Rescue services and site operators need to carry supplies to places that a vehicle can't reach, and on other flights to speak to people on the ground. They need a heavy-lift hexacopter, a six-rotor cargo drone that folds for transport in a van. One person prepares it on open ground, flies it with either cargo or a loudspeaker, and folds it again without tools or loose parts. Cargo crates and chargers are already in use, and the aircraft has to suit both. It flies over people, so the loss of one motor must not leave it without the lift to come down.

| Need | Target or limit |
|---|---|
| Cargo | 10 kg, up to 200 × 200 × 300 mm high |
| Crate fixing, existing | four M4 screws on 60 × 80 mm |
| Loudspeaker | at least 10 W, exchanged for cargo with hand tools |
| Supply, existing chargers | 12-cell lithium polymer packs, 44.4 V |
| Power in hover with full cargo | 3,700 W |
| Hover time with full cargo | 18 minutes |
| Mass ready to fly, with packs and loudspeaker | at most 20 kg |
| Span with propellers turning | at most 2.2 m |
| Folded, packs and loudspeaker fitted | at most 750 × 750 × 800 mm high |
| One motor stopped | lift for a descent with full cargo |
| Landing | level, at three times the loaded weight |
| Surroundings | 0 to 40 °C, splashes from wet grass, no flight in rain |
| Volume | 300 a year |
| Factory cost without packs | at most €5,000 |

**Design reasoning**

**What the aircraft has to lift**

1. **Mass budget.** I budget 15.5 kg ready to fly, of which two packs are 7 kg. Replacing the half-kilo loudspeaker with 10 kg of cargo gives 25 kg, or 41 N a rotor in hover. The parts as drawn come to about 18 kg (packs 7, other bought units 2.3, plates and tubes 2.7, the arms' other parts 4, the rest 2), so I also check 27.5 kg with cargo. The landing gear is sized at the brief's limit, 30 kg loaded.

2. **Propellers of 600 mm.** Ideal hover power is thrust × √(thrust / (2 × air density × disc area)), here 313 W a rotor. With a propeller figure of merit of 0.65 and 85 % from supply to shaft, six take 3.4 kW.
   - 500 mm propellers need 600/500 as much, 4.1 kW, and miss the limit.
   - 700 mm propellers just fit the 2.2 m span. Their rotors stand 750 mm out, so the folded arms reach 36 mm into the ground unless the body is raised. They lose on longer arms and legs.
   - Rotors 650 mm from the centre leave 50 mm between discs.

3. **Two packs in parallel.** One 15 Ah pack holds 666 Wh. Without the second pack the loaded aircraft weighs 21.5 kg and needs 2.7 kW, so one pack is empty in under 15 minutes. Two hold 1,332 Wh, 20 minutes with 15 % left.

**Folding a 1.9 m aircraft into a van**

4. **Arms fold down.** Folded up, a pod would stand over 1 m high. Swung sideways, each arm reaches 484 mm from its pivot while the next pivot is only 216 mm away, so arms would cross at one level. Folding down also lets thrust press the hinge shut.

5. **Blades fold too.** A folded rotor is 114 mm above the floor, so a fixed 300 mm blade can't lie along the arm, and laid across it would hit its neighbours. Each blade swings on a 6 mm shoulder screw and straightens on spin-up.

6. **A solid stop carries thrust.** Full thrust of 108 N at 434 mm from the pivot is 46.9 N m. The sleeve's head meets the block 26.5 mm above the pin, so stop and pin carry 1.77 kN. A latch bar only stops droop: about 1 kg at the rotor gives 4.3 N m, or 240 N at 18 mm. A spring wedges the bar along a 5° slope, which takes up play and wear. Red buttons stand on both sides. The bar's guide rod runs in two walls, so that one button can free it.

7. **Block and sleeve are milled from 7075.** They need strength and true bores, and 1,800 of each a year suit machining. The pin is hardened 420 stainless.

8. **Arm tube, 30 × 1 mm 7075.** At the sleeve's mouth the moment is 108 N × 385 mm = 41.6 N m. On 639 mm³ that is 65 MPa, and the rotor rises about 3 mm. A 20 × 1 mm tube would rise over 10 mm. Carbon tube and plate would be lighter, but dearer, so aluminium is drawn; at 18 kg ready to fly, hover power calls for carbon after all.

**Drive and propeller**

9. **Motor.** A 6215 outrunner kit gives 1.5 N m rated and 3 N m peak.
   - Hover at about 3,900 rpm needs 313 / 0.65 / 408 rad/s = 1.2 N m.
   - Full thrust needs 1,350 W ideal, against 3 N m × 660 rad/s = 1,980 W at 6,300 rpm. The propeller must reach 0.68 there, more than the 0.65 taken for hover, so full thrust is to be tested.
   - Two 6900 bearings carry the 10 mm shaft. The lower one locates it; the upper one slides on a wave spring.
   - Slots in the bell cap draw air past the coils.

10. **Blade root.** A blade pulls 2,300 N at full speed. On a 10 × 11 mm bronze bush the glass-filled nylon bears 21 MPa, but 56 MPa at the eye's edge. Its fatigue and creep there must be worked out, and proved by spinning above full speed, before release. Hub and hub plate hold both ends of the screw, so neither end carries the whole pull.

11. **Pod.** Motor, 80 A controller and green lamps share one housing. Die-cast A380 takes the controller's heat through a silicone pad and forms the tube seat. At 1,800 a year a die pays. The cover is moulded; its slots ventilate and drain it.

**Body, legs and load**

12. **Body.** Two laser-cut 2 mm 6061 plates stand 42 mm apart on six hinge blocks and six standoffs. Six more standoffs carry the deck. Lightly loaded panels and deck are routed phenolic laminate. The dome is vacuum-formed ABS, because 300 a year would not repay an injection mould of that size.

13. **Legs lean 19°.** Upright legs under the body would stand only 255 mm apart. Leaning, they reach skids 610 mm apart and leave 382 mm under the cargo face. The two side arms fold between them, with 13 mm each side of the pod. Cross beams tie each leg pair and carry the battery tray.
    - A landing at three times 30 kg puts 221 N on each leg. At 128 mm outside the clamp that is 28 N m, or 105 MPa in 20 × 1 mm 7075 tube.

14. **One payload face.** Six M4 pillars under the tray serve both uses. Four on 60 × 80 mm take the crate on the thrust axis. The loudspeaker uses two of them and two more, ahead of centre. A 15 W compression driver feeds a moulded horn.

**Power and leads**

15. Each pack has an XT90-S anti-spark socket. At 3,700 W the packs give 83 A, 42 A a plug against 45 A rated. Each arm has an XT60 on the distribution board. Its leads run inside block, sleeve and tube. At the fold they bend over an acetal saddle at 12 mm radius, and a loop in the body gives slack. There is no main fuse, since a blown one would drop the aircraft. Motors could start while someone plugs in the packs, so a sealed rocker switch on the top plate blocks all six drives on the ground. The flight controller ignores it in flight. Turning it on starts nothing: the motors wait for a start command sent after that.

**Making**

- Laser: plates, tray, hub plates; also brackets and yoke, then bent.
- Milled: hinge blocks, sleeves, hubs, leg sockets, tees, clamps.
- Turned: pins, standoffs, shafts, motor bases, bell caps.
- Moulded: blades, pod covers, lenses, loudspeaker shells.
- Sawn and drilled: arms, legs, skids, cross beams.
- Bought: motor kits, bearings, controllers, radios, regulators, packs, driver, plugs, switch, screws.

**Assembly and service**

1. Build motors, then pods, then booms, with the leads drawn through.
2. Pin each boom to its block and fit the latch.
3. Fit standoffs, leg sockets and electronics to the bottom plate.
4. Add arms, plug them in, then add panels, top plate and deck.
5. Bolt in the first leg pair, slide the tray carrier up it, add the second pair, then the skids. Tighten pinch screws last.
6. Lift each pack over its rear stop, strap it, and test without propellers. Fit dome and propellers.

An arm comes off without unsoldering, because its plug passes through the block.

**Check against the brief**

- Cargo size and fixing: met; 382 mm of height for 300, and 338 mm between the legs for 200. The tray's strength under 10 kg in flight is to be tested.
- Loudspeaker: exchange met, with four screws and one plug. The 10 W are to be tested: the driver takes 15 W, but on 12 V a plain bridge amplifier would give only 12² / (2 × 8 Ω) = 9 W. Regulator and amplifier therefore run on 15 V, for 15² / (2 × 8 Ω) = 14 W before losses.
- Supply: met, 12 cells, 44.4 V.
- Hover power: missed on estimate, and to be tested; 3.4 kW at 25 kg, but 3.9 kW at 27.5 kg, and √(313 K / 288 K) = 1.04 times as much in the thinner air at 40 °C. To hold 3.7 kW and 18 minutes there, the loaded aircraft may weigh 25 × (3.7 / (3.4 × 1.04))^(2/3) = 25.7 kg, or 16.2 kg ready to fly. Above that, plates, tray and arm tubes must be carbon with glued-in nuts, at a cost to be worked out; this saves about 0.9 of their 2.1 kg, so above 17.1 kg the propellers must also grow to 650 mm, on arms and legs 50 mm longer. At 18 kg the design needs both.
- Hover time: missed on estimate until those changes are made, then to be tested; 20 minutes at 25 kg, but 17 at 27.5 kg, and less than that at 40 °C.
- Mass: about 18 kg on estimate, against 20; to be weighed before it counts as met.
- Span: met, 1.9 m.
- Folded size: met, 646 × about 550 × 712 mm.
- Folding without tools or loose parts: met. Folded arms hang by their own weight, without a catch, so a braking van can swing them out: each must get a captive one.
- One motor stopped: with the opposite one idle, four give up to 432 N against 294 N at 30 kg. Motors, pack plugs and, at 32 A against 30 A, arm plugs then run above their continuous rating; how long they stand it must be worked out, and descent and control are to be tested. The four left turn one way on one side and the other way on the other, so every tilt toward one of these sides also yaws: the flight controller must let the heading go, or the rotors' senses must be rearranged.
- Landing: leg stress is met at 105 MPa, against a yield strength of about 500 MPa; sockets, clamps and the loaded tray are to be tested.
- Temperature and splashes: to be tested. Motors and body are ventilated, so rain stays excluded.
- Volume: the processes suit 300 a year, but machine hours for 9,000 milled parts are to be worked out.
- Cost: not costed, so the €5,000 aren't shown; a costing, carbon included, must come before release. Aluminium stock, the formed dome and standard electronics serve it.

Weak spots: little reserve in the pack plugs, none at full thrust, no stop button, and unplugging as the only hard isolation.
- Left on after a landing, the drive switch protects nobody, so it goes off before anyone touches a pack plug. It stands inside the ring of propellers, so the motors are cut by radio before anyone reaches for it. The model below doesn't have the larger plugs, the catches for the folded arms, any carbon or the larger propellers with their longer arms and legs yet, and the plugs and catches hold up its release, as do, at about 18 kg ready to fly, the carbon and the larger propellers.
- With one motor stopped at 30 kg and 40 °C, each plug carries 3,400 W × 1.04 × 1.2^1.5 × √(6/4) / (2 × 44.4 V) = 64 A. An anti-spark plug rated for that continuously must replace the XT90-S, and the chargers may need adapter leads. The plug is still to be chosen, and the pack leads laid anew to suit its size.

design.py (build123d, millimetres) builds the pieces and their assembly, and ends with product, the parts list, where each made piece names the folder of its shop programs. Its other words: bodies: what moves as one, the first standing still; joins: how the copies of a body hold; joints: a tree, each at 0 in the pose drawn; stops: copies that meet at the end of a range; springs: their two ends; cables: drawn only; order: each copy with the way it comes from, and how far; show: about six seconds of the product at work; carries: the load of its use; yearly: how many are made in a year; spec: the ratings, loads, sizes and flows of such a product; drives: what moves each axis; tools: tool points with their payload; balances: it walks, flies, swims or balances. Part 1 of 3:

FILE: design.py
"""Folding hexacopter for 10 kg of cargo, 1,300 mm wheelbase, with a loudspeaker under its battery tray."""
from functools import cache
from math import asin, cos, degrees, radians, sin, sqrt, tan

from build123d import *


# ---------------------------------------------------------------- layout
ARM_ANGLES = range(0, 360, 60)
ROTOR_R, PROP_R = 650, 300
ARM_Z = 558                                    # axis of the arm tubes
ARM_D, ARM_WALL = 30, 1
LEG_D, LEG_WALL = 20, 1
TUBE_PLAY = 0.1                                # the tubes are drawn to 0.05
ROTORS, SPIN = range(6), [-1, 1] * 3            # 1: anticlockwise from above
HUB_ANGLES = [104, 61, 121, 118, 92, 20]
BLADE_SWINGS = [(-2, 2), (1, -1), (-1, 1), (-2, 2), (0, 0), (-4, 4)]
M3_CLEAR, M4_CLEAR, PRESS_NUT_HOLE = 3.3, 4.3, 4.2
PITCH, THREAD_RELIEF = {3: 0.5, 4: 0.7}, 1.2
LEAD_IN, PIN_LEAD_IN = 0.8, 0.4                # chamfers at the mouths of tube seats and pin bores

# ---------------------------------------------------------------- arm hinge: x outward from the block's face, z from the tube axis
HINGE_R = 207
BLOCK_L, BLOCK_W, BLOCK_TOP, BLOCK_BOTTOM = 53, 36, 20, -22
BLOCK_SCREWS = [(x, y) for x in (-47, -27, -7) for y in (-14.5, 14.5)]
BLOCK_THREAD = 7.5
ROOM_W, ROOM_R, BLOCK_WALL = 23, 3.2, 4        # pockets
WEB_FRONT, SILL_T = -28, 9
MOUTH_TOP, MOUTH_BOTTOM, MOUTH_R = 14, -12, 2.7
SIDE_WINDOWS = [(-40.5, -1, 15, 16), (-14, -6.5, 18, 9)]     # x, z, length, height
WIRE_HOLE, WIRE_HOLE_Z = (19, 12), -4.5        # with its bush in, it passes an XT60 plug
PIVOT_X, PIVOT_Z, PIVOT_D = 9, -10, 5
EAR_R, EAR_GAP, KNUCKLE_W, KNUCKLE_R = 6, 25, 23.8, 8
THRUST_D, THRUST_T, THRUST_SINK = 10, 1, 0.5   # the thrust washers lie in recesses of the knuckle
HEAD_L, HEAD_TOP, HEAD_UNDER = 16, 19, -3
HEAD_RECESS, HEAD_RECESS_X, HEAD_RECESS_DEPTH = (8, 22), 8, 3
SLEEVE_L, SLEEVE_D, SLEEVE_SEAT = 58, 34, 17
KEEL_W, KEEL_Z, LUG_X, LUG_Z, KEEL_FILLET = 12, PIVOT_Z - PIVOT_X, 43, -26, 5.2
PINCH_X, PINCH_Z, SLEEVE_PEG_X = 51, -22, 28
SLIT_W, SAW_D, SAW_DIP = 1.2, 40, 2            # the saw dips so far into the bore
SLEEVE_SLIT_X = 49
PASSAGE_W, PASSAGE_TOP, PASSAGE_BOTTOM = 12, 13.5, -14
FORK_END = 15.5                                # up to here the passage is open below, and the knuckle is a fork
BEND_R, BEND_AT, BEND_W, BEND_TAIL, BEND_HEEL = 10, (5, -14), 11.6, -5, -15.5      # lead saddle: the 4 mm leads fold over it on a radius of 12
TONGUE_W, TONGUE_TIP, TONGUE_TAPER = 21, -12, 5
LATCH_X, LATCH_Z, LATCH_D, LATCH_L, LATCH_TRAVEL = -9, 6, 6, 36.4, 8
LATCH_SLOT_W, LATCH_FLAT, LATCH_FLAT_W = 6.1, 2, 8
LATCH_WEAR = 3                                 # the first millimetre closes the play of slot and pivot, the rest follows wear
BUTTON_D, BUTTON_L, BUTTON_RECESS = 10, 7, 2.5
GUIDE_D, GUIDE_L, GUIDE_THREAD = 4, 45, 5      # it runs greased in both cross walls, so that one button alone frees the latch
SPRING_D, SPRING_WIRE, SPRING_COILS, SPRING_FREE = 6, 0.6, 9, 23
SPRING_FITTED = LATCH_X - LATCH_FLAT - WEB_FRONT
PIN_HEAD_D, PIN_HEAD_T, PIN_L = 8, 2, BLOCK_W + 0.1

# ---------------------------------------------------------------- centre body
TOP_T, BOTTOM_T, DECK_T, PANEL_T = 2, 2, 3, 1.5            # thicknesses
FLOOR_Z, CEILING_Z = ARM_Z + BLOCK_BOTTOM, ARM_Z + BLOCK_TOP
BELLY_Z, TOP_Z, DECK_Z, BODY_H = FLOOR_Z - BOTTOM_T, CEILING_Z + TOP_T, CEILING_Z + DECK_T, BLOCK_TOP - BLOCK_BOTTOM
PLATE_FLAT, PLATE_TIP, TIP_HALF, ROOT_HALF = 168, 206.5, 19, 22.5
PANEL_R, PANEL_L, TAB_X, TAB_L, TAB_SLOT = 163, 143, 36, 20, (21.1, 1.7)
VENTS, VENT_PITCH, VENT_SIZE = 8, 12, (28, 5)
POST_D, POST_THREAD, EDGE_POST_R, DECK_POST_R = 6, 9, 158, 72
OPENING_R, DECK_R, DECK_SLOT_Y, DECK_SLOT = 84, 80, 52, (32, 10)
DOME_R, DOME_SKIRT, DOME_WALL, DOME_FLANGE_R, DOME_SCREW_R = 105, 22, 1.65, 120, 114      # wall: what is left of a 3 mm sheet
MAST_Y, MAST_D, MAST_BORE, MAST_L = -137, 6, 3, 113
MAST_BUSH_D, MAST_FLANGE_D, MAST_FLANGE_T = 6, 8, 1        # the foot traps this bush, which keeps the receiver's lead off the plate's edge
FOOT_SCREW_R, FOOT_EAR, FOOT_T, FOOT_D, FOOT_H, FOOT_SET_Z = 11.5, 7, 3, 12, 24, 16
SEAT_D, SEAT_T, SEAT_NECK, SEAT_H = 22, 3, 10, 13
GNSS_W, GNSS_H = 35, 13
SWITCH_Y, SWITCH_HOLE, SWITCH_L = 137, 20, 18  # the drive switch, behind the dome
MAIN_GROMMET_Y, MAIN_GROMMET = -135, (58, 15)
AUX_GROMMET_AT, AUX_GROMMET = (88, 30), 9      # beside the packs, clear of their way out

# ---------------------------------------------------------------- electrics
PDB_FLAT, PDB_T, PDB_HOLES, SPACER_H = 54, 2, 45, 10
PDB_Z = FLOOR_Z + SPACER_H
PDB_TOP = PDB_Z + PDB_T
MAIN_PADS, MAIN_PAD_Y, MAIN_PAD_D, MAIN_HOLE_D, MAIN_RUN_Z = (-21, -7, 7, 21), -8, 11, 5, 568
RELIEF_Y, RELIEF_X, RELIEF_H, RELIEF_T, RELIEF_SEAT, RELIEF_BITE = -108, 33, 7, 8, 6.4, 2.7
RELIEF_POST = MAIN_RUN_Z - RELIEF_H - FLOOR_Z
XT60_L, XT60_W, XT60_H, XT60_PITCH, XT60_GRIP = 16, 15.5, 8.2, 7.2, 12
XT30_L, XT30_W, XT30_H, XT30_GRIP, XT30_X = 13, 10.2, 5.2, 9, 55
XT90_L, XT90_W, XT90_H, XT90_PITCH = 29, 21, 10.5, 11
SIGNAL_Y, SIGNAL_SIZE = 16, (11.5, 7.4, 6.2)
HEADER_H, BUS_HEADER_Y, AUX_HEADER_AT = 9, 24, (29, 5)
REGULATOR, REGULATOR_AT = (25, 45, 12), (22, 105)
SENSOR_Y, SENSOR_T, SENSOR_HOLES = -95, 10, (-6, 6)
FC_SIZE, FC_TRAY, DAMPER_GRID, DAMPER_H, FC_PAD_T = (44, 70, 15), (68, 74), (54, 60), 10, 2
DAMPER_D, DAMPER_NECK, DAMPER_WALL = 11, 6, 1.2
FC_Z = DECK_Z + DAMPER_H + DECK_T + FC_PAD_T
RADIO, RADIO_X = (22, 44, 10), 50
ESC_W, ESC_HOLES, ESC_PLATE, ESC_BOSS_R = 42, 34, 3, 3.2
ESC_TOP, LAND_Z, HEAT_PAD_T = 1.5, 2.3, 1      # over the tube axis: the bosses set the gap to the housing's land, which squeezes the heat pad by a fifth
LAMP_SIZE, LAMP_T, LAMP_X = (26.2, 13.8), 1.6, 40.5
LAMP_PAD, LAMP_PAD_T = (6, 23), 1.5            # under the housing's nose: the lamp board's upper edge squeezes it by a fifth

# ---------------------------------------------------------------- pod: x outward from the motor axis, z from the tube axis
POD_R, POD_TAIL_R, POD_TAIL_X = 37, 13, -66
POD_MOUTH, POD_SEAT, POD_SLEEVE_R = -90, -46, 17.5
POD_TOP, POD_WALL, MOTOR_Z, MOTOR_SEAT_R = 6.5, 2.5, 8, 21
NOSE_X, NOSE_W, NOSE_DEPTH, NOSE_LIP = 48, 40, 16, 3
CLAMP_SCREWS = [(x, y) for x in (-83.5, -74) for y in (-20.5, 20.5)]
CLAMP_W, CLAMP_LUG_T, CLAMP_GAP = 49, 5.5, 0.5
NECK_RIB, NECK_PAD = (-44, -30), 20            # ribs that lead the thrust into the sleeve
SADDLE_L, SADDLE_LUG_T, SADDLE_KEEL, POD_PEG_X = 23, 6, -19, -78.5
COVER_WALL, COVER_GAP, COVER_SCREW_Y, COVER_SHELF, GASKET_T = 2, 1, 31, 3, 1.5
AIR_SLOTS, AIR_PITCH, AIR_SLOT = 5, 6, (30, 2.5)           # in the cover's floor, to air and drain it
PILOT_DEPTH, SUNK_HEAD_D = 1.6, 9.2
COVER_END = POD_MOUTH + SADDLE_L + 0.5
COVER_LEVELS = [(0, POD_R, POD_TAIL_R, POD_TAIL_X), (-7, 36.3, 12, -62), (-13, 34.5, 10.5, -54), (-18, 31, 9, -42), (-21, 26, 8, -30)]   # z, radius, tail radius, tail x
ROOM_LEVELS = [(0, 35, 11, POD_TAIL_X), (-6.5, 34.4, 10, -62), (-12, 32.8, 8.7, -55), (-16.5, 29.8, 7.5, -44), (-19, 25.5, 7, -31)]
LENS_W, LENS_H, LENS_WALL = 29.6, 12, 1.5
PHASE_HOLE_R, PHASE_HOLE_D, PHASE_PASS_D = 27.5, 9, 11
ARM_L = ROTOR_R + POD_SEAT - HINGE_R - SLEEVE_SEAT

# ---------------------------------------------------------------- motor: z from its seat
MOTOR_D, MOTOR_PILOT, MOTOR_BOLTS = 70, 26, 35
BEARING_D, BEARING_W, SHAFT_D, LOWER_BEARING_Z, POST_TOP = 22, 6, 10, 3, 25
PRELOAD_H = 1.6                                # fitted height of the wave spring under the upper bearing
STATOR_D, STATOR_BORE, STATOR_Z, STATOR_H, SLOTS, POLES = 62, 28, 8, 15, 24, 28
BASE_T, BASE_BOSS_D, BASE_BOSS_H, BASE_VENTS = 3, 41, 6, 8
RING_BORE, RING_Z, RING_H, MAGNET_T = 67, 5.5, 20.5, 2
CAP_D, CAP_Z, CAP_TOP, CAP_UNDER = 71, RING_Z + RING_H, 32, 26.5
FAN_SLOTS, FAN_W, FAN_EYE, FAN_TOP = 12, 8.2, 21, 29.6     # the cap's underside is a radial fan: air enters under the ring, passes the coils and leaves at the rim
SHIM_T = CAP_UNDER - POST_TOP
SPIGOT_D, SPIGOT_H, SHAFT_THREAD, RETAINER_T = 13, 2, 11, 1.5
SHAFT_END_GAP = 0.6                            # the shaft ends inside the lower bearing, so that the retainer always clamps the inner rings
SHAFT_L = CAP_TOP - LOWER_BEARING_Z - SHAFT_END_GAP

# ---------------------------------------------------------------- propeller
BLADE_PIVOT, HUB_W, HUB_T, HUB_BLOCK_L, HUB_PLATE_T = 25, 17, 8, 23, 2.5
FLANGE_R, FLANGE_T, HUB_BOLTS = 18.5, 4.5, (16, 24)
PLATE_SCREW_X = 8.5                            # set in, so that both stand in the block between the blades' eyes
PLATE_THREAD, HUB_BORE = 7, 8
ROOT_T, ROOT_BOSS_R, WASHER_T = 11, 8.5, 0.5   # the boss round the bush
EYE_T, ROOT_R, ROOT_TONGUE = 6.3, 13, 26
BUSH_D, BUSH_BORE, BUSH_GROOVE = 10, 6.05, (3, 0.5)        # moulded in: at full speed the nylon bears 21 MPa, and 56 at the eye's edge
HUB_GAP = ROOT_T + 2 * WASHER_T
SHOULDER_D, BLADE_HEAD_D, BLADE_HEAD_T = 6, 11, 3
SHOULDER_SINK = 2.2                            # the shoulder, not the thread, takes the blade's 2,300 N into the hub
BLADE_THREAD = HUB_T - SHOULDER_SINK
BLADE_STOPS = (-103.5, 106.9)                  # where an anticlockwise blade meets the hub's block
BLADE_ROWS = [                                 # radius, leading edge, trailing edge, angle, thickness, rise
    (31, 8, -8, 0, 4, 0), (39, 11.5, -14, 3, 4.4, 0), (49, 14, -24, 12, 4.4, 0), (61, 16, -32, 19, 4.4, 0.2), (76, 17, -35.5, 21, 4.3, 0.5),
    (96, 17, -35, 20, 4.2, 0.8), (126, 16.5, -32, 16, 3.9, 1.3), (165, 15.5, -27, 12, 3.4, 2), (210, 13.5, -21, 10, 2.9, 3),
    (255, 11, -15.5, 8, 2.4, 4), (PROP_R, 8.5, -10, 7, 1.8, 5)]
TRAILING_LAND, CAMBER, TIP_R = 0.8, 0.035, 11

# ---------------------------------------------------------------- landing gear and tray
SKID_X, SKID_L, FOAM_D, FOAM_L = 305, 520, 36, 184
SKID_Z = FOAM_D / 2
LEG_Y, LEG_LEAN, LEG_FOOT, LEG_L = 60, 19, 12, 525
TEE_W, TEE_R, TEE_NECK, TEE_H, TEE_LUG, TEE_LUG_H, TEE_PINCH = 25, 13, 25, 42, 20, 12, (-16, 36)
SOCKET_X = SKID_X - (BELLY_Z - SKID_Z) * tan(radians(LEG_LEAN))
SOCKET_SEAT = (BELLY_Z - SKID_Z) / cos(radians(LEG_LEAN)) - LEG_FOOT - LEG_L
SOCKET_D, SOCKET_L, SOCKET_STEP, SOCKET_BOLT, SOCKET_T = 25, 44, 12, 30, 4
SOCKET_SPAN, SOCKET_W = (-15, 18), 48
SOCKET_HOLES = (2 * (EDGE_POST_R * cos(radians(30)) - SOCKET_X), 2 * (EDGE_POST_R * sin(radians(30)) - LEG_Y))   # one bolt goes into a standoff
TRAY_W, TRAY_L, TRAY_T, TRAY_R, TRAY_TOP = 296, 310, 2, 25, 400
TRAY_Z = TRAY_TOP - TRAY_T
BEAM_W, BEAM_WALL, BEAM_END = 15, 1, -33       # a cross beam ties each pair of legs and carries the tray
COLLAR_T, COLLAR_R, COLLAR_SHIFT, COLLAR_BAR, COLLAR_SCREWS = 12.7, 15.5, 2.2, (29, 16), (-55, -40)
COLLAR_PINCH, COLLAR_SLIT, COLLAR_JAW, COLLAR_TONGUE = -19, 2.2, -25, -62       # the square tongue plugs into the beam
COLLAR_Z = TRAY_Z - (BEAM_W - COLLAR_T) / 2
COLLAR_X = SKID_X - (COLLAR_Z - SKID_Z) * tan(radians(LEG_LEAN))
PACK, PACK_X, PAD, PAD_T, PAD_R = (70, 215, 110), 36, (64, 214), 5, 5
PACK_Z = TRAY_TOP + PAD_T
BALANCE, BALANCE_AT = (6, 7, 35), (-29, 55)    # the packs' balance plugs: x and z on the front face
STRAP_W, STRAP_T, STRAP_SLOT_Y, STRAP_TAIL, STRAP_LAP = 30, 1.5, 143, 24, 80
SHEET_T, SHEET_R = 2, 2
GUIDE_Y, GUIDE_SIZE, GUIDE_HOLES = 65, (20, 50, 20), [(13, -17), (13, 17)]        # beside the packs and at both their ends
LINER, LINER_T, LINER_Z = (46, 14), 3, 12.5
GUIDE_X, STOP_Y = PACK_X + PACK[0] / 2 + LINER_T, PACK[1] / 2 + LINER_T
PACK_LIFT = GUIDE_SIZE[2] - PAD_T + 0.5        # unstrapped, a pack is lifted over its rear stop and drawn out backward
TRAY_SLITS = [(x, y) for x in (-110, 110) for y in (-45, 45)]
PILLAR_X, PILLAR_L, CARGO_Y = 30, 16, 40       # cargo face: four M4 on 60 x 80 about the thrust axis; cargo flies in place of the loudspeaker
PAYLOAD_Z = TRAY_Z - PILLAR_L
PLUG_POSES = [((-37, -165, 443), 16, 180), ((85, -165, 471), -48, 0)]      # place, lean and turn: both hang with their plus poles outward

# ---------------------------------------------------------------- loudspeaker: z from the top of its ring
HORN_Y, HORN_Z, PAYLOAD_SQUARE = -CARGO_Y - PILLAR_X, 264, 2 * PILLAR_X
RING_D, RING_T, THROAT_D, HORN_BOLTS, DRIVER_BOLTS = 76, 5, 20, 60, 34
HORN_WALL, HORN_FLOOR = 2, 3
TUBE_END, TUBE_TIP_R, CUP_RIM = -48, 12.4, -20       # sound tube and reflector
HORN_ROWS = [(0, 72, 72, 35), (-20, 84, 78, 30), (-42, 108, 90, 28), (-64, 136, 104, 28), (-80, 150, 112, 28)]   # z, width, depth, corner
CAN_D, CAN_H, CAN_PAD, CAN_SCREWS, CAN_CABLE_Z = 72, 92, 38, (60, 80), 78
DRIVER_D, DRIVER_H, AMP_W, AMP_HOLES, AMP_Z = 52, 32, 40, 28, 81
TIE_L, CAN_DRAFT = 80, 0.6
YOKE_L, YOKE_TOE, YOKE_WINDOW = 76, 24, 40


# ================================================================ shared features
UP, DOWN = Location(), Rot(180, 0, 0)


def at(points, z, way=UP):
    return [Pos(x, y, z) * way for x, y in points]


def polar(r, angle):
    return r * cos(radians(angle)), r * sin(radians(angle))


def grid(dx, dy):
    return [(sx * dx / 2, sy * dy / 2) for sx in (-1, 1) for sy in (-1, 1)]


def ring_of(r, count, start=0):
    return [polar(r, start + 360 * i / count) for i in range(count)]


def turned(profile):
    """A body of revolution about z from its (radius, z) outline."""
    with BuildPart() as p:
        with BuildSketch(Plane.XZ):
            Polygon(*profile, align=None)
        revolve(axis=Axis.Z)
    return p.part


def bush(outside, bore, length, edge=0.0):
    r, b = outside / 2, bore / 2
    rim = [(r - edge, 0), (r, edge), (r, length - edge), (r - edge, length)] if edge else [(r, 0), (r, length)]
    return turned([(b, 0), *rim, (b, length)])


@cache
def tapped(d, depth):
    """A blind tapped hole down from z = 0, with its tap drill three pitches deeper."""
    core, deep = (d - PITCH[d]) / 2, depth + 3 * PITCH[d]
    return turned([(0, 0), (d / 2, 0), (d / 2, -depth), (core, -depth), (core, -deep), (0, -deep - core * tan(radians(20)))])


def lead_in(d, size=LEAD_IN):
    """The chamfer at the mouth of a bore that goes down from z = 0."""
    return turned([(0, 0), (d / 2 + size, 0), (d / 2 - size, -2 * size), (0, -2 * size)])


def hexagon(across_flats):
    with BuildSketch() as s:
        RegularPolygon(across_flats / 2, 6, major_radius=False)
    return s.sketch


ON_FLOOR = (Align.CENTER, Align.CENTER, Align.MIN)
HANGING = (Align.CENTER, Align.CENTER, Align.MAX)
EDGE_POSTS, DECK_POSTS = ring_of(EDGE_POST_R, 6, 30), ring_of(DECK_POST_R, 6, 30)
HINGE_HOLES = [tuple(Vector(HINGE_R + x, y).rotate(Axis.Z, a))[:2] for a in ARM_ANGLES for x, y in BLOCK_SCREWS]
SOCKET_BOLTS = [(sx * SOCKET_X + x, sy * LEG_Y + y) for sx in (-1, 1) for sy in (-1, 1) for x, y in grid(*SOCKET_HOLES)]
SHARED_POSTS = [p for p in EDGE_POSTS if abs(p[0]) > 1]
FREE_BOLTS = [b for b in SOCKET_BOLTS if all((Vector(b) - Vector(p)).length > 1 for p in SHARED_POSTS)]
DOME_SCREWS = ring_of(DOME_SCREW_R, 4, 45)
FOOT_SCREWS = [(x, MAST_Y + y) for x, y in ring_of(FOOT_SCREW_R, 4)]
SENSORS = [(x, SENSOR_Y) for x in (MAIN_PADS[0], MAIN_PADS[3])]
SENSOR_SCREWS = [(x + side, y) for x, y in SENSORS for side in SENSOR_HOLES]
RELIEF_SCREWS = [(x, RELIEF_Y) for x in (-RELIEF_X, RELIEF_X)]
COLLAR_HOLES = [(sx * (COLLAR_X + x), y) for sx in (1, -1) for y in (-LEG_Y, LEG_Y) for x in COLLAR_SCREWS]
GUIDE_PLACES = [*[Rot(0, 0, a) * Pos(GUIDE_X, y) for a in (0, 180) for y in (-GUIDE_Y, GUIDE_Y)], *[Rot(0, 0, a) * Pos(STOP_Y, y) for a in (90, 270) for y in (-PACK_X, PACK_X)]]
GUIDE_BOLTS = [tuple((place * Pos(hole)).position)[:2] for place in GUIDE_PLACES for hole in GUIDE_HOLES]
YOKE_BOLTS = [(x, HORN_Y + y) for x, y in grid(PAYLOAD_SQUARE, PAYLOAD_SQUARE)]
PILLARS = [(x, y) for y in (-CARGO_Y, CARGO_Y, -CARGO_Y - PAYLOAD_SQUARE) for x in (-PILLAR_X, PILLAR_X)]


# ================================================================ centre body
def body_outline():
    """A hexagon with a lug for each hinge, and the slots for the panels' tabs."""
    root = (PLATE_FLAT - ROOT_HALF * sin(radians(30))) / cos(radians(30))
    lug = [(root, -ROOT_HALF), (PLATE_TIP, -TIP_HALF), (PLATE_TIP, TIP_HALF), (root, ROOT_HALF)]
    with BuildSketch() as s:
        Polygon(*[Vector(p).rotate(Axis.Z, a) for a in ARM_ANGLES for p in lug], align=None)
        fillet(s.vertices(), 4)
        with PolarLocations(PANEL_R, 6, 30), Locations((0, -TAB_X), (0, TAB_X)):
            SlotOverall(*TAB_SLOT, rotation=90, mode=Mode.SUBTRACT)
        with Locations(*HINGE_HOLES, *EDGE_POSTS):
            Circle(M3_CLEAR / 2, mode=Mode.SUBTRACT)
    return s.sketch


def deck_outline(radius):
    with BuildSketch() as s:
        RegularPolygon(radius, 6, rotation=30)
        fillet(s.vertices(), 6)
    return s.sketch


def make_top_plate():
    with BuildPart() as p:
        extrude(body_outline(), TOP_T)
        extrude(deck_outline(OPENING_R), TOP_T, mode=Mode.SUBTRACT)
        with Locations(*DOME_SCREWS):
            Hole(PRESS_NUT_HOLE / 2)
        with Locations(*FOOT_SCREWS):
            Hole(M3_CLEAR / 2)
        with Locations((0, MAST_Y)):
            Hole(MAST_BUSH_D / 2 + 0.05)
        with Locations((0, SWITCH_Y)):
            Hole(SWITCH_HOLE / 2)
    return p.part


def make_bottom_plate():
    with BuildPart() as p:
        extrude(body_outline(), BOTTOM_T)
        with Locations(*DECK_POSTS, *FREE_BOLTS, *grid(PDB_HOLES, PDB_HOLES), *SENSOR_SCREWS, *RELIEF_SCREWS):
            Hole(M3_CLEAR / 2)
        with BuildSketch():
            with Locations((0, MAIN_GROMMET_Y)):
                SlotOverall(*MAIN_GROMMET)
            with Locations(AUX_GROMMET_AT):
                Circle(AUX_GROMMET / 2)
        extrude(amount=BOTTOM_T, mode=Mode.SUBTRACT)
    return p.part


def make_side_panel():
    with BuildPart() as p:
        with BuildSketch():
            RectangleRounded(PANEL_L, BODY_H - 0.1, 1)
            with Locations((-TAB_X, 0), (TAB_X, 0)):
                Rectangle(TAB_L, BODY_H + 2 * TOP_T)
                with GridLocations(TAB_L + 2, BODY_H - 0.1, 2, 2):     # reliefs, so that the edge seats on the plate
                    Circle(1, mode=Mode.SUBTRACT)
        extrude(amount=PANEL_T)
    return p.part


def make_vent_panel():
    with BuildPart() as p:
        add(make_side_panel())
        with BuildSketch():
            with GridLocations(VENT_PITCH, 0, VENTS, 1):
                SlotOverall(*VENT_SIZE, rotation=90)
        extrude(amount=PANEL_T, mode=Mode.SUBTRACT)
    return p.part


def make_standoff():
    with BuildPart() as p:
        add(bush(POST_D, 0, BODY_H, 0.3))
        with Locations(Pos(0, 0, BODY_H), Rot(180, 0, 0)):
            add(tapped(3, POST_THREAD), mode=Mode.SUBTRACT)
    return p.part


def make_deck():
    with BuildPart() as p:
        extrude(deck_outline(DECK_R), DECK_T)
        with Locations(*DECK_POSTS):
            Hole(M3_CLEAR / 2)
        with Locations(*grid(*DAMPER_GRID)):
            Hole(DAMPER_NECK / 2)
        with BuildSketch():
            with Locations((0, -DECK_SLOT_Y), (0, DECK_SLOT_Y)):
                SlotOverall(*DECK_SLOT)
        extrude(amount=DECK_T, mode=Mode.SUBTRACT)
    return p.part


def make_lead_clamp():
    """Two of these close on each other, and squeeze the four pack leads by a tenth"""
    with BuildPart() as p:
        with BuildSketch():
            RectangleRounded(2 * RELIEF_X + 10, RELIEF_H, 1, align=(Align.CENTER, Align.MIN))
            with Locations(*[(x, RELIEF_BITE - RELIEF_SEAT / 2) for x in MAIN_PADS]):
                Circle(RELIEF_SEAT / 2, mode=Mode.SUBTRACT)
        extrude(amount=RELIEF_T)
        with Locations(*[(x, 0, RELIEF_T / 2) for x, _ in RELIEF_SCREWS]):
            Cylinder(M3_CLEAR / 2, 4 * RELIEF_H, rotation=(90, 0, 0), mode=Mode.SUBTRACT)
    return p.part


def make_controller_tray():
    with BuildPart() as p:
        with BuildSketch():
            RectangleRounded(*FC_TRAY, 5)
        extrude(amount=DECK_T)
        with Locations(*grid(*DAMPER_GRID)):
            Hole(DAMPER_NECK / 2)
    return p.part


def make_controller_pad():
    with BuildPart() as p:
        with BuildSketch():
            RectangleRounded(FC_SIZE[0] - 4, FC_SIZE[1] - 4, 3)
        extrude(amount=FC_PAD_T)
    return p.part


def dome_section(inset):
    """Half the section of all that lies under the dome's skin, or under a skin so much further in."""
    r, brim = DOME_R - inset, DOME_WALL - inset
    with BuildSketch(Plane.XZ) as s:
        with BuildLine():
            Polyline((0, DOME_SKIRT + r), (0, -5), (DOME_FLANGE_R + 20, -5), (DOME_FLANGE_R + 20, brim), (r + 1, brim), (r, DOME_SKIRT))
            CenterArc((0, DOME_SKIRT), r, 0, 90)
        make_face()
        fillet([v for v in s.vertices() if abs(v.X - r - 1) < 0.01], 2 + inset)
    return s.sketch


def make_dome():
    with BuildPart() as p:
        revolve(dome_section(0), Axis.Z)
        revolve(dome_section(DOME_WALL), Axis.Z, mode=Mode.SUBTRACT)
        Cylinder(DOME_FLANGE_R, 4 * DOME_R, mode=Mode.INTERSECT)
        with Locations(*DOME_SCREWS):
            Hole(2)
    return p.part


def make_mast_foot():
    with BuildPart() as p:
        with BuildSketch() as s:
            Circle(FOOT_D / 2 + 2)
            for angle in (0, 90):
                SlotCenterToCenter(2 * FOOT_SCREW_R, FOOT_EAR, rotation=angle)
            fillet([v for v in s.vertices() if abs(Vector(v).length - FOOT_D / 2 - 2) < 0.01 and min(abs(v.X), abs(v.Y)) > 1], 3.2)
        extrude(amount=FOOT_T)
        Cylinder(FOOT_D / 2, FOOT_H, align=ON_FLOOR)
        with Locations((0, 0, FOOT_H)):
            CounterBoreHole(MAST_BORE / 2, (MAST_D + TUBE_PLAY) / 2, FOOT_H - FOOT_T)
        Cylinder(MAST_FLANGE_D / 2 + 0.1, MAST_FLANGE_T, align=ON_FLOOR, mode=Mode.SUBTRACT)
        with Locations(*ring_of(FOOT_SCREW_R, 4)):
            Hole(M3_CLEAR / 2)
        with BuildSketch(Plane.XZ.offset(1)):
            with Locations((0, FOOT_SET_Z)):
                Circle(1.5)
        extrude(amount=FOOT_D, mode=Mode.SUBTRACT)
    return p.part


def make_mast():
    return bush(MAST_D, MAST_BORE, MAST_L)


SEAT_OUTSIDE = [(SEAT_NECK / 2 - 0.5, 0), (SEAT_NECK / 2, 0.5), (SEAT_NECK / 2, SEAT_H - SEAT_T - 3), (SEAT_D / 2, SEAT_H - SEAT_T + 1), (SEAT_D / 2, SEAT_H)]


def make_receiver_seat():
    with BuildPart() as p:
        add(turned([(0, 0), *SEAT_OUTSIDE, (0, SEAT_H)]))
        Hole(MAST_BORE / 2)
        Cylinder((MAST_D + 0.1) / 2, SEAT_H - SEAT_T, align=ON_FLOOR, mode=Mode.SUBTRACT)
    return p.part


# ================================================================ arm hinge
def make_hinge_block():
    with BuildPart() as p:
        with BuildSketch(Plane.XZ) as side:
            with Locations((0, BLOCK_BOTTOM)):
                Rectangle(BLOCK_L, BODY_H, align=(Align.MAX, Align.MIN))
            with Locations((0, PIVOT_Z)):
                SlotCenterToCenter(2 * PIVOT_X, 2 * EAR_R)
            fillet([v for v in side.vertices() if abs(v.X) < 0.01 and BLOCK_BOTTOM < v.Y < 0], 1.6)
            for x, z, length, height in SIDE_WINDOWS:
                with Locations((x, z)):
                    RectangleRounded(length, height, ROOM_R, mode=Mode.SUBTRACT)
            with Locations((LATCH_X + (LATCH_WEAR - LATCH_TRAVEL) / 2, LATCH_Z)):
                SlotCenterToCenter(LATCH_TRAVEL + LATCH_WEAR, LATCH_SLOT_W, mode=Mode.SUBTRACT)
            with Locations((PIVOT_X, PIVOT_Z)):
                Circle(PIVOT_D / 2, mode=Mode.SUBTRACT)
        extrude(amount=BLOCK_W / 2, both=True)
        with BuildSketch():                            # the gap between the ears, which opens toward their tips
            tip, y = PIVOT_X + EAR_R, EAR_GAP / 2
            half = [(0, y), (tip - LEAD_IN, y), (tip + LEAD_IN, y + 2 * LEAD_IN)]
            Polygon(*[(px, -py) for px, py in half], *reversed(half), align=None)
        extrude(amount=BODY_H, both=True, mode=Mode.SUBTRACT)
        with Locations(Pos(PIVOT_X, -BLOCK_W / 2, PIVOT_Z) * Rot(90, 0, 0), Pos(PIVOT_X, BLOCK_W / 2, PIVOT_Z) * Rot(-90, 0, 0)):
            add(lead_in(PIVOT_D, PIN_LEAD_IN), mode=Mode.SUBTRACT)
        with BuildSketch():
            for rear, front in ((-BLOCK_L + BLOCK_WALL, WEB_FRONT - BLOCK_WALL), (WEB_FRONT, -SILL_T)):
                with Locations(((rear + front) / 2, 0)):
                    RectangleRounded(front - rear, ROOM_W, ROOM_R)
        extrude(amount=BODY_H, both=True, mode=Mode.SUBTRACT)
        with BuildSketch():                            # above the sill the front pocket is longer
            with Locations(((WEB_FRONT - BLOCK_WALL) / 2, 0)):
                RectangleRounded(-BLOCK_WALL - WEB_FRONT, ROOM_W, ROOM_R)
        extrude(amount=BODY_H, mode=Mode.SUBTRACT)
        with BuildSketch(Plane.YZ):
            with Locations((0, (MOUTH_TOP + MOUTH_BOTTOM) / 2)):
                RectangleRounded(ROOM_W, MOUTH_TOP - MOUTH_BOTTOM, MOUTH_R)
        extrude(amount=-SILL_T - BLOCK_WALL, mode=Mode.SUBTRACT)
        with BuildSketch(Plane.YZ.offset(WEB_FRONT + 1)):
            with Locations((0, WIRE_HOLE_Z)):
                RectangleRounded(*WIRE_HOLE, ROOM_R)
            with Locations((0, LATCH_Z)):
                Circle(GUIDE_D / 2 + 0.1)
        extrude(amount=-BLOCK_L, mode=Mode.SUBTRACT)
        with Locations(Pos(0, 0, BLOCK_TOP), Pos(0, 0, BLOCK_BOTTOM) * Rot(180, 0, 0)), Locations(*BLOCK_SCREWS):
            add(tapped(3, BLOCK_THREAD), mode=Mode.SUBTRACT)
    return p.part


def tongue_top(x):
    """The wedge on which the latch bar seats."""
    return LATCH_Z - LATCH_D / 2 / cos(radians(TONGUE_TAPER)) + (x - LATCH_X) * tan(radians(TONGUE_TAPER))


def make_hinge_sleeve():
    relief, knuckle_z = PIVOT_X - KNUCKLE_R, PIVOT_Z - KNUCKLE_R
    with BuildPart() as p:
        with BuildSketch(Plane.XZ) as side:            # head, knuckle and tongue, the ramp of which pushes the latch back
            Polygon((0, HEAD_TOP), (0, MOUTH_TOP), (relief, MOUTH_TOP - 2), (relief, tongue_top(relief)), (TONGUE_TIP, tongue_top(TONGUE_TIP)),
                    (TONGUE_TIP, tongue_top(TONGUE_TIP) - 1), (-5, -4), (relief, -5), (relief, knuckle_z), (PIVOT_X + 1, knuckle_z), (HEAD_L, KEEL_Z), (HEAD_L, HEAD_TOP), align=None)
            fillet([v for v in side.vertices() if v.X == relief and v.Y == knuckle_z], KNUCKLE_R)
            fillet([v for v in side.vertices() if v.X == relief and -6 < v.Y < LATCH_Z], 3.2)
            chamfer([v for v in side.vertices() if v.X == HEAD_L and v.Y == HEAD_TOP], 1.5)
        extrude(amount=BLOCK_W / 2, both=True)
        with BuildSketch(Plane.XZ.offset(KNUCKLE_W / 2)) as ears:      # room for the block's ears
            Polygon((TONGUE_TIP - 1, HEAD_UNDER), (TONGUE_TIP - 1, LUG_Z), (HEAD_L, LUG_Z), (HEAD_L, HEAD_UNDER), align=None)
            fillet(ears.vertices().group_by(Axis.X)[-1].sort_by(Axis.Y)[-1], 3.2)
        room = extrude(amount=BLOCK_W, mode=Mode.SUBTRACT)
        mirror(room, Plane.XZ, mode=Mode.SUBTRACT)
        with BuildSketch(Plane.XZ.offset(TONGUE_W / 2)):
            Polygon((TONGUE_TIP - 1, MOUTH_TOP - 2), (TONGUE_TIP - 1, PIVOT_Z), (relief, PIVOT_Z), (relief, MOUTH_TOP - 2), align=None)
        cheek = extrude(amount=BLOCK_W, mode=Mode.SUBTRACT)
        mirror(cheek, Plane.XZ, mode=Mode.SUBTRACT)
        with BuildSketch(Plane.YZ.offset(HEAD_L)) as barrel:
            Circle(SLEEVE_D / 2)
            Rectangle(KEEL_W, -LUG_Z, align=(Align.CENTER, Align.MAX))
            fillet([v for v in barrel.vertices() if abs(abs(v.X) - KEEL_W / 2) < 0.01 and v.Y > LUG_Z], KEEL_FILLET)
        extrude(amount=SLEEVE_L - HEAD_L)
        with BuildSketch(Plane.XZ) as keel:            # the keel stops the folded arm; the pinch lug is left at its end
            Polygon((HEAD_L - 1, KEEL_Z), (HEAD_L - 1, 2 * LUG_Z), (LUG_X, 2 * LUG_Z), (LUG_X, KEEL_Z), align=None)
            fillet(keel.vertices().group_by(Axis.X)[-1].sort_by(Axis.Y)[-1], 4.2)
        extrude(amount=BLOCK_W, both=True, mode=Mode.SUBTRACT)
        with BuildSketch(Plane.YZ.offset(SLEEVE_SEAT)):
            Circle((ARM_D + TUBE_PLAY) / 2)
        extrude(amount=SLEEVE_L, mode=Mode.SUBTRACT)
        with Locations(Pos(SLEEVE_L, 0, 0) * Rot(0, 90, 0)):
            add(lead_in(ARM_D + TUBE_PLAY), mode=Mode.SUBTRACT)
        with BuildSketch(Plane.YZ.offset(SLEEVE_SEAT)):
            with Locations((0, (PASSAGE_TOP + PASSAGE_BOTTOM) / 2)):
                RectangleRounded(PASSAGE_W, PASSAGE_TOP - PASSAGE_BOTTOM, 3.2)
        extrude(amount=-SLEEVE_L, mode=Mode.SUBTRACT)
        with Locations((FORK_END, 0, 0)):
            Box(SLEEVE_L, PASSAGE_W, -LUG_Z, align=(Align.MAX, Align.CENTER, Align.MAX), mode=Mode.SUBTRACT)
        with BuildSketch(Plane.XY.offset(HEAD_TOP)):
            with Locations((HEAD_RECESS_X, 0)):
                RectangleRounded(*HEAD_RECESS, 3.2)
        extrude(amount=-HEAD_RECESS_DEPTH, mode=Mode.SUBTRACT)
        with Locations(*[Pos(PIVOT_X, 0, PIVOT_Z) * Rot(a, 0, 0) * Pos(0, 0, KNUCKLE_W / 2 - THRUST_SINK) for a in (-90, 90)]):
            Cylinder(THRUST_D / 2 + 0.1, THRUST_SINK, align=ON_FLOOR, mode=Mode.SUBTRACT)
            add(lead_in(PIVOT_D, PIN_LEAD_IN), mode=Mode.SUBTRACT)
        with BuildSketch(Plane.XZ):
            with Locations((SLEEVE_SLIT_X + SAW_D / 2, SAW_DIP - ARM_D / 2 - SAW_D / 2)):
                SlotCenterToCenter(SAW_D, SAW_D)
        extrude(amount=SLIT_W / 2, both=True, mode=Mode.SUBTRACT)
        with BuildSketch(Plane.XZ):
            with Locations((PIVOT_X, PIVOT_Z)):
                Circle(PIVOT_D / 2)
            with Locations((PINCH_X, PINCH_Z)):
                Circle(1.5)
        extrude(amount=BLOCK_W, both=True, mode=Mode.SUBTRACT)
        with BuildSketch(Plane.XZ):
            with Locations((PINCH_X, PINCH_Z)):
                Circle(M3_CLEAR / 2)
        extrude(amount=KEEL_W, mode=Mode.SUBTRACT)
        with Locations((SLEEVE_PEG_X, 0, KEEL_Z)):
            Cylinder(1.5, 8, align=ON_FLOOR, mode=Mode.SUBTRACT)
    return p.part


def make_lead_saddle():
    """It sits on the pivot pin in the sleeve's fork, and its tail on the block's sill keeps it from turning."""
    x, z = BEND_AT
    sill = MOUTH_BOTTOM + 0.1
    with BuildPart() as p:
        with BuildSketch() as s:
            with BuildLine():
                Polyline((x, z + BEND_R), (BEND_TAIL, z + BEND_R), (BEND_TAIL, sill), (0.1, sill), (0.1, BEND_HEEL), (PIVOT_X + 3, BEND_HEEL), Vector(BEND_AT) + polar(BEND_R, 10))
                CenterArc(BEND_AT, BEND_R, 10, 80)
            make_face()
            fillet(s.vertices().group_by(Axis.X)[0].sort_by(Axis.Y)[-1], 3)
            with Locations((-0.9, sill - 1)):          # relief for the sill's edge
                Circle(1.6, mode=Mode.SUBTRACT)
            with Locations((PIVOT_X, PIVOT_Z)):
                Circle(PIVOT_D / 2 + 0.05, mode=Mode.SUBTRACT)
        extrude(amount=BEND_W / 2, both=True)
    return p.part


PIN_SHANK = PIVOT_D - 0.04
PIN_OUTSIDE = [(PIN_SHANK / 2 - 0.3, PIN_L), (PIN_SHANK / 2, PIN_L - 0.3), (PIN_SHANK / 2, 0), (PIN_HEAD_D / 2, 0), (PIN_HEAD_D / 2, 0.6 - PIN_HEAD_T), (PIN_HEAD_D / 2 - 0.6, -PIN_HEAD_T)]
PIN_THREAD = 7.5


def make_pivot_pin():
    with BuildPart() as p:
        add(turned([(0, PIN_L), *PIN_OUTSIDE, (0, -PIN_HEAD_T)]))
        with Locations((0, 0, PIN_L)):
            add(tapped(3, PIN_THREAD), mode=Mode.SUBTRACT)
    return p.part


def make_latch_bar():
    with BuildPart() as p:
        with Locations((0, 0, -LATCH_L / 2)):
            add(bush(LATCH_D, 0, LATCH_L, 0.3))
        with Locations(Pos(0, 0, LATCH_L / 2), Pos(0, 0, -LATCH_L / 2) * Rot(180, 0, 0)):
            add(tapped(3, PIN_THREAD), mode=Mode.SUBTRACT)
        with Locations((-LATCH_FLAT, 0, 0)):           # seat for the spring and the guide's shoulder
            Box(LATCH_D, 2 * LATCH_D, LATCH_FLAT_W, align=(Align.MAX, Align.CENTER, Align.CENTER), mode=Mode.SUBTRACT)
        Cylinder(1.5, 2 * LATCH_D, rotation=(0, 90, 0), mode=Mode.SUBTRACT)
    return p.part


BUTTON_OUTSIDE = [(BUTTON_D / 2 - 0.3, 0), (BUTTON_D / 2, 0.3), (BUTTON_D / 2, BUTTON_L - 1), (BUTTON_D / 2 - 1, BUTTON_L)]


def make_latch_button():
    with BuildPart() as p:
        add(turned([(0, 0), *BUTTON_OUTSIDE, (0, BUTTON_L)]))
        with Locations((0, 0, BUTTON_L)):
            CounterBoreHole(M3_CLEAR / 2, 3, BUTTON_RECESS)
    return p.part


def stud_outline(d, length):
    """A thread below z = 0, with its relief at the shoulder and its chamfer."""
    root, relief = d / 2 - 0.7 * PITCH[d], THREAD_RELIEF
    return [(root, -length), (d / 2, -length + d / 2 - root), (d / 2, -relief), (root, -relief), (root, 0)]


GUIDE_KEY, GUIDE_KEY_DEPTH = 2, 2.5


def make_latch_guide():
    with BuildPart() as p:
        add(turned([(0, -GUIDE_THREAD), *stud_outline(3, GUIDE_THREAD), (GUIDE_D / 2, 0), (GUIDE_D / 2, GUIDE_L), (0, GUIDE_L)]))
        extrude(Pos(0, 0, GUIDE_L) * hexagon(GUIDE_KEY), -GUIDE_KEY_DEPTH, mode=Mode.SUBTRACT)
        with Locations((0, 0, GUIDE_L)):
            Hole(GUIDE_KEY / 2 - 0.025, GUIDE_KEY_DEPTH + 1)
    return p.part


def make_latch_spring():
    return bush(SPRING_D, SPRING_D - 2 * SPRING_WIRE, SPRING_FITTED)


ARM_PEGS = (SLEEVE_PEG_X - SLEEVE_SEAT, ARM_L + POD_PEG_X - POD_SEAT)


def make_arm_tube():
    with BuildPart() as p:
        with BuildSketch(Plane.YZ):
            Circle(ARM_D / 2)
            Circle(ARM_D / 2 - ARM_WALL, mode=Mode.SUBTRACT)
        extrude(amount=ARM_L)
        with Locations(*[(x, 0, 0) for x in ARM_PEGS]):
            Cylinder(1.6, ARM_D, align=HANGING, mode=Mode.SUBTRACT)
    return p.part


# ================================================================ pod
def teardrop(z, r, tail_r, tail_x):
    a = asin((r - tail_r) / -tail_x)
    front, back = (-r * sin(a), r * cos(a)), (tail_x - tail_r * sin(a), tail_r * cos(a))
    with BuildSketch(Plane.XY.offset(z)) as s:
        with BuildLine():
            ThreePointArc((front[0], -front[1]), (r, 0), front)
            Line(front, back)
            ThreePointArc(back, (tail_x - tail_r, 0), (back[0], -back[1]))
            Line((back[0], -back[1]), (front[0], -front[1]))
        make_face()
    return s.sketch


def nose_outline(inset):
    with BuildSketch() as s:
        with Locations((NOSE_X - inset, 0)):
            RectangleRounded(NOSE_X - 12, NOSE_W - 2 * inset, 3.5 - inset, align=(Align.MAX, Align.CENTER))
    return s.sketch


@cache
def housing_outside():
    with BuildPart() as nose:
        extrude(nose_outline(0), POD_TOP - 0.5, taper=5)
        with BuildSketch(Plane.XZ):
            Polygon((POD_R - 4, POD_TOP), (NOSE_X + 1, NOSE_LIP), (NOSE_X + 1, POD_TOP), align=None)
        extrude(amount=NOSE_W, both=True, mode=Mode.SUBTRACT)
    with BuildPart() as p:
        extrude(teardrop(0, *COVER_LEVELS[0][1:]), POD_TOP, taper=6)
        fillet(p.edges().group_by(Axis.Z)[-1], 2.5)
        add(nose.part)
        with Locations((0, 0, POD_TOP - 1)):
            Cone(MOTOR_SEAT_R + 0.5, MOTOR_SEAT_R, MOTOR_Z - POD_TOP + 1, align=ON_FLOOR)
        with BuildSketch() as sleeve:
            Polygon((POD_MOUTH, 0), (POD_SEAT + 9, 0), (POD_SEAT + 8, POD_SLEEVE_R), (POD_MOUTH, POD_SLEEVE_R), align=None)
            fillet(sleeve.vertices().group_by(Axis.Y)[-1].sort_by(Axis.X)[-1], 6)
        revolve(axis=Axis.X, revolution_arc=180)
        with BuildSketch():
            with Locations((POD_PEG_X, 0)):
                RectangleRounded(SADDLE_L - 3, CLAMP_W, 3.5)
        extrude(amount=CLAMP_LUG_T, taper=3)
    return p.part


@cache
def housing_room():
    """What the core leaves free: the tube's seat and the room over the controller, less its bosses and ribs."""
    seat = (ARM_D + TUBE_PLAY) / 2
    with BuildPart() as p:
        extrude(teardrop(0, POD_R - POD_WALL, POD_TAIL_R - POD_WALL, POD_TAIL_X), POD_TOP - POD_WALL, taper=6)
        fillet(p.edges().group_by(Axis.Z)[-1], 1)
        with BuildSketch() as bore:
            Polygon((POD_MOUTH - 6, 0), (POD_SEAT + 6.5, 0), (POD_SEAT + 5.5, seat - 2), (POD_SEAT + 0.15, seat - 2), (POD_SEAT, seat), (POD_MOUTH - 6, seat), align=None)
            fillet(bore.vertices().sort_by(Axis.X)[-2], 3)
        revolve(axis=Axis.X, revolution_arc=180)
        with BuildSketch(Plane.XY.offset(LAND_Z)):     # the land that takes the controller's heat
            RectangleRounded(ESC_W, ESC_W, 4)
        extrude(amount=POD_TOP - POD_WALL - LAND_Z, taper=-4, mode=Mode.SUBTRACT)
        with BuildSketch(Plane.XY.offset(ESC_TOP)):
            with Locations(*grid(ESC_HOLES, ESC_HOLES)):
                Circle(ESC_BOSS_R)
        extrude(amount=LAND_Z - ESC_TOP, taper=-4, mode=Mode.SUBTRACT)
        with BuildSketch():
            for y in (-ESC_HOLES / 2, ESC_HOLES / 2):
                SlotCenterPoint((NECK_RIB[1], y), (-ESC_W / 2 - ESC_BOSS_R - 1, y), 2 * ESC_BOSS_R)
            with Locations(*[(sum(NECK_RIB) / 2, side * (ESC_HOLES / 2 - ESC_BOSS_R + NECK_PAD / 2)) for side in (-1, 1)]):
                RectangleRounded(NECK_RIB[1] - NECK_RIB[0], NECK_PAD, 2)
            with Locations((0, -COVER_SCREW_Y - 4), (0, COVER_SCREW_Y + 4)):
                SlotCenterToCenter(8, 7, rotation=90)
        extrude(amount=POD_TOP, taper=-4, mode=Mode.SUBTRACT)
    return p.part


HOUSING_TAPS = [*grid(ESC_HOLES, ESC_HOLES), (0, -COVER_SCREW_Y), (0, COVER_SCREW_Y)]


def make_pod_housing():
    with BuildPart() as p:
        add(housing_outside())
        add(housing_room(), mode=Mode.SUBTRACT)
        with Locations((0, 0, MOTOR_Z)):
            Hole((MOTOR_PILOT + 0.1) / 2, PILOT_DEPTH)
        with Locations(*at(ring_of(MOTOR_BOLTS / 2, 4), LAND_Z, DOWN)):
            CounterSinkHole(M4_CLEAR / 2, SUNK_HEAD_D / 2, counter_sink_angle=90)
        with Locations((-PHASE_HOLE_R, 0)):
            Hole(PHASE_PASS_D / 2)
        with Locations(*CLAMP_SCREWS):
            Hole(M3_CLEAR / 2)
        with Locations(*HOUSING_TAPS):
            Hole(1.5)
    return p.part


def make_heat_pad():
    """Heat-conducting silicone, 3 W/(m K), with its corners cut round the bosses."""
    with BuildPart() as p:
        with BuildSketch() as s:
            for angle in (0, 90):
                Rectangle(ESC_W - 1, ESC_HOLES - 2 * ESC_BOSS_R - 1, rotation=angle)
            fillet(s.vertices(), 1.5)
        extrude(amount=HEAT_PAD_T)
    return p.part


def make_lamp_heat_pad():
    """The same silicone, self-adhesive: it leads the lamp board's heat into the housing, and holds the board down in its grooves."""
    with BuildPart() as p:
        with BuildSketch():
            RectangleRounded(*LAMP_PAD, 1.5)
        extrude(amount=LAMP_PAD_T)
    return p.part


def make_pod_saddle():
    with BuildPart() as p:
        with BuildSketch(Plane.YZ.offset(POD_MOUTH)) as s:
            Circle(POD_SLEEVE_R)
            Rectangle(CLAMP_W, SADDLE_LUG_T + CLAMP_GAP, align=(Align.CENTER, Align.MAX))
            Polygon((-3.5, SADDLE_KEEL), (3.5, SADDLE_KEEL), (12, -10), (-12, -10), align=None)
            fillet([v for v in s.vertices() if abs(v.Y + SADDLE_LUG_T + CLAMP_GAP) < 0.01 and abs(v.X) < POD_SLEEVE_R], 3.2)
            with Locations((0, -CLAMP_GAP)):
                Rectangle(2 * CLAMP_W, ARM_D, align=(Align.CENTER, Align.MIN), mode=Mode.SUBTRACT)
            Circle(ARM_D / 2, mode=Mode.SUBTRACT)
        extrude(amount=SADDLE_L)
        with Locations(*CLAMP_SCREWS, (POD_PEG_X, 0)):
            Hole(1.5)
    return p.part

def cover_body(levels, inset, end):
    with BuildPart() as nose:
        extrude(nose_outline(inset), inset - NOSE_DEPTH, taper=2)
        fillet(nose.edges().group_by(Axis.Z)[0], 2.8 - inset)
    with BuildPart() as p:
        loft([teardrop(*level) for level in levels])
        add(nose.part)
        with BuildSketch():
            Polygon((end - 20, 0), (end - 20, inset - POD_SLEEVE_R), (-20, inset - POD_SLEEVE_R), (-20, 0), align=None)
        revolve(axis=Axis.X, revolution_arc=180)
        with BuildSketch(Plane.XZ):
            Polygon((end, 0), (end + 0.5, -25), (end - 30, -25), (end - 30, 0), align=None)
        extrude(amount=POD_R, both=True, mode=Mode.SUBTRACT)
    return p.part


def screw_bays(width, z):
    """The two bays in the cover's flanks in which its screws sit, from z down."""
    with BuildPart() as p:
        with BuildSketch(Plane.XY.offset(z)):
            with Locations((0, -COVER_SCREW_Y - 6), (0, COVER_SCREW_Y + 6)):
                SlotCenterToCenter(12, width, rotation=90)
        extrude(amount=-25, taper=-1)
    return p.part


@cache
def cover_outside():
    with BuildPart() as p:
        add(cover_body(COVER_LEVELS, 0, COVER_END))
        add(screw_bays(6.6, -COVER_SHELF), mode=Mode.SUBTRACT)
    return p.part


@cache
def cover_room():
    with BuildPart() as p:
        add(cover_body(ROOM_LEVELS, COVER_WALL, COVER_END - 6))
        add(screw_bays(6.6 + 2 * COVER_WALL, 0), mode=Mode.SUBTRACT)
        with BuildSketch(Plane.YZ.offset(NOSE_X - 5)):     # notch for the lens
            Polygon((-LENS_W / 2 - 0.3, 0), (-LENS_W / 2 - 0.1, -LENS_H), (LENS_W / 2 + 0.1, -LENS_H), (LENS_W / 2 + 0.3, 0), align=None)
        extrude(amount=9)
        with BuildSketch(Plane.XY.offset(COVER_LEVELS[-1][0])):
            with GridLocations(0, AIR_PITCH, 1, AIR_SLOTS):
                SlotOverall(*AIR_SLOT)
        extrude(amount=COVER_WALL + 1, taper=-1)
    return p.part


def cover_pads():
    """They seat on the housing, and set the squeeze of the gasket."""
    with BuildPart() as p:
        with Locations((0, -COVER_SCREW_Y), (0, COVER_SCREW_Y)):
            Cylinder(3.3, COVER_GAP, align=ON_FLOOR)
    return p.part


def make_pod_cover():
    with BuildPart() as p:
        add(cover_outside())
        add(cover_room(), mode=Mode.SUBTRACT)
        add(cover_pads())
        with Locations((0, -COVER_SCREW_Y), (0, COVER_SCREW_Y)):
            Hole(M3_CLEAR / 2, 2 * COVER_SHELF)
            Cylinder(M3_CLEAR / 2, 2 * COVER_GAP, mode=Mode.SUBTRACT)
    return p.part


def make_pod_gasket():
    with BuildPart() as p:
        with BuildSketch():
            add([teardrop(0, POD_R, POD_TAIL_R, POD_TAIL_X), nose_outline(0)])
            add([teardrop(0, POD_R - POD_WALL, POD_TAIL_R - POD_WALL, POD_TAIL_X), nose_outline(POD_WALL)], mode=Mode.SUBTRACT)
            with Locations((POD_SEAT - 8, 0)):
                Rectangle(POD_R, 2 * POD_R, align=(Align.MAX, Align.CENTER), mode=Mode.SUBTRACT)
        extrude(amount=GASKET_T)
    return p.part


def make_lens():
    """Outer and inner flanges take the cover's wall; two ribs on each leg take the lamp board."""
    y, face, inner, rib = LENS_W / 2, NOSE_X + 0.1, NOSE_X - COVER_WALL - 0.6, LENS_W / 2 - LENS_WALL - 1.3
    leg, front, back = y - LENS_WALL, LAMP_X + LAMP_T + 0.05, LAMP_X - 0.05
    half = [(face + LENS_WALL, y + 1), (face + 1, y + 1.8), (face, y + 1.8), (face, y), (inner, y), (inner, y + 1.3), (inner - 1.3, y + 1.3), (inner - 1.3, y),
            (back - 1.3, y), (back - 1.3, rib), (back, rib), (back, leg), (front, leg), (front, rib), (front + 1.3, rib), (front + 1.3, leg), (face, leg)]
    with BuildPart() as p:
        with BuildSketch():
            Polygon(*half, *[(px, -py) for px, py in reversed(half)], align=None)
        extrude(amount=LENS_H, taper=0.5)
    return p.part


def make_lamp_board():
    with BuildPart() as p:
        with BuildSketch():
            RectangleRounded(*LAMP_SIZE, 1)
        extrude(amount=LAMP_T)
    return p.part


# ================================================================ motor
BASE_OUTSIDE = [(STATOR_BORE / 2 - 0.52, POST_TOP), (STATOR_BORE / 2 - 0.02, POST_TOP - 0.5), (STATOR_BORE / 2 - 0.02, STATOR_Z), (STATOR_BORE / 2 + 2, STATOR_Z),
                (STATOR_BORE / 2 + 2, BASE_BOSS_H), (BASE_BOSS_D / 2, BASE_BOSS_H), (BASE_BOSS_D / 2 + 1.3, BASE_T + 1), (BASE_BOSS_D / 2 + 1.3, BASE_T),
                (MOTOR_D / 2 - 0.3, BASE_T), (MOTOR_D / 2, BASE_T - 0.3)]
BASE_UNDER = [(MOTOR_PILOT / 2 - 0.3, -1), (MOTOR_PILOT / 2, -0.7), (MOTOR_PILOT / 2, 0), (MOTOR_D / 2 - 1, 0), (MOTOR_D / 2, 1)]
BASE_SEAT, BASE_WAIST = (BEARING_D - 0.01) / 2, 9.75      # M7 seat for the lower 6900 bearing, which locates the rotor
FLOATING_SEAT, PRELOAD_Z = (BEARING_D + 0.02) / 2, POST_TOP - BEARING_W - PRELOAD_H      # G7: the upper one slides, on a wave spring
BASE_UPPER_BORE = [(FLOATING_SEAT + 0.3, POST_TOP), (FLOATING_SEAT, POST_TOP - 0.3), (FLOATING_SEAT, PRELOAD_Z), (BASE_WAIST, PRELOAD_Z)]
BASE_LOWER_BORE = [(BASE_SEAT + 0.3, -1), (BASE_SEAT, -0.7), (BASE_SEAT, LOWER_BEARING_Z + BEARING_W), (BASE_WAIST, LOWER_BEARING_Z + BEARING_W)]


def make_motor_base():
    with BuildPart() as p:
        add(turned([*BASE_OUTSIDE, *reversed(BASE_UNDER), *BASE_LOWER_BORE, *reversed(BASE_UPPER_BORE)]))
        with Locations(*ring_of(MOTOR_BOLTS / 2, 4)):
            Hole(2)
        with Locations(*ring_of(PHASE_HOLE_R, BASE_VENTS)):
            Hole(PHASE_HOLE_D / 2)
    return p.part


CAP_SPIGOT, CAP_BORE = (RING_BORE + 0.09) / 2, (SHAFT_D - 0.05) / 2
CAP_FACE = [(FLANGE_R + 0.5, CAP_TOP), (CAP_D / 2 - 1, CAP_TOP - 0.8), (CAP_D / 2, CAP_TOP - 1.6)]
CAP_RIM = [(CAP_SPIGOT - 0.3, CAP_Z - 2), (CAP_SPIGOT, CAP_Z - 1.7), (CAP_SPIGOT, CAP_Z), (CAP_D / 2, CAP_Z)]
CAP_INSIDE = [(CAP_SPIGOT - 2, CAP_Z - 2), (CAP_SPIGOT - 2, CAP_UNDER), (CAP_BORE, CAP_UNDER)]


def make_bell_cap():
    with BuildPart() as p:
        add(turned([(CAP_BORE, CAP_TOP - 0.4), (CAP_BORE + 0.4, CAP_TOP), *CAP_FACE, *reversed(CAP_RIM), *CAP_INSIDE]))
        with BuildSketch(Plane.XY.offset(FAN_TOP)):
            with PolarLocations(FAN_EYE, FAN_SLOTS):
                SlotOverall(CAP_D / 2, FAN_W, align=(Align.MIN, Align.CENTER))
        extrude(amount=-CAP_TOP, mode=Mode.SUBTRACT)
        with Locations(*grid(*HUB_BOLTS)):
            Hole(1.5)
    return p.part


def make_rotor_ring():
    return bush(MOTOR_D, RING_BORE, RING_H, 0.3)


JOURNAL_D = SHAFT_D - 0.01                     # g6: it slides through the inner rings, which the end screw clamps
SHAFT_OUTSIDE = [(JOURNAL_D / 2 - 0.5, -SHAFT_L), (JOURNAL_D / 2, 0.5 - SHAFT_L), (JOURNAL_D / 2, 0), (SPIGOT_D / 2, 0), (SPIGOT_D / 2, SPIGOT_H - 0.5), (SPIGOT_D / 2 - 0.5, SPIGOT_H)]


def make_motor_shaft():
    with BuildPart() as p:
        add(turned([(0, -SHAFT_L), *SHAFT_OUTSIDE, (0, SPIGOT_H)]))
        with Locations(Pos(0, 0, -SHAFT_L) * Rot(180, 0, 0)):
            add(tapped(4, SHAFT_THREAD), mode=Mode.SUBTRACT)
    return p.part
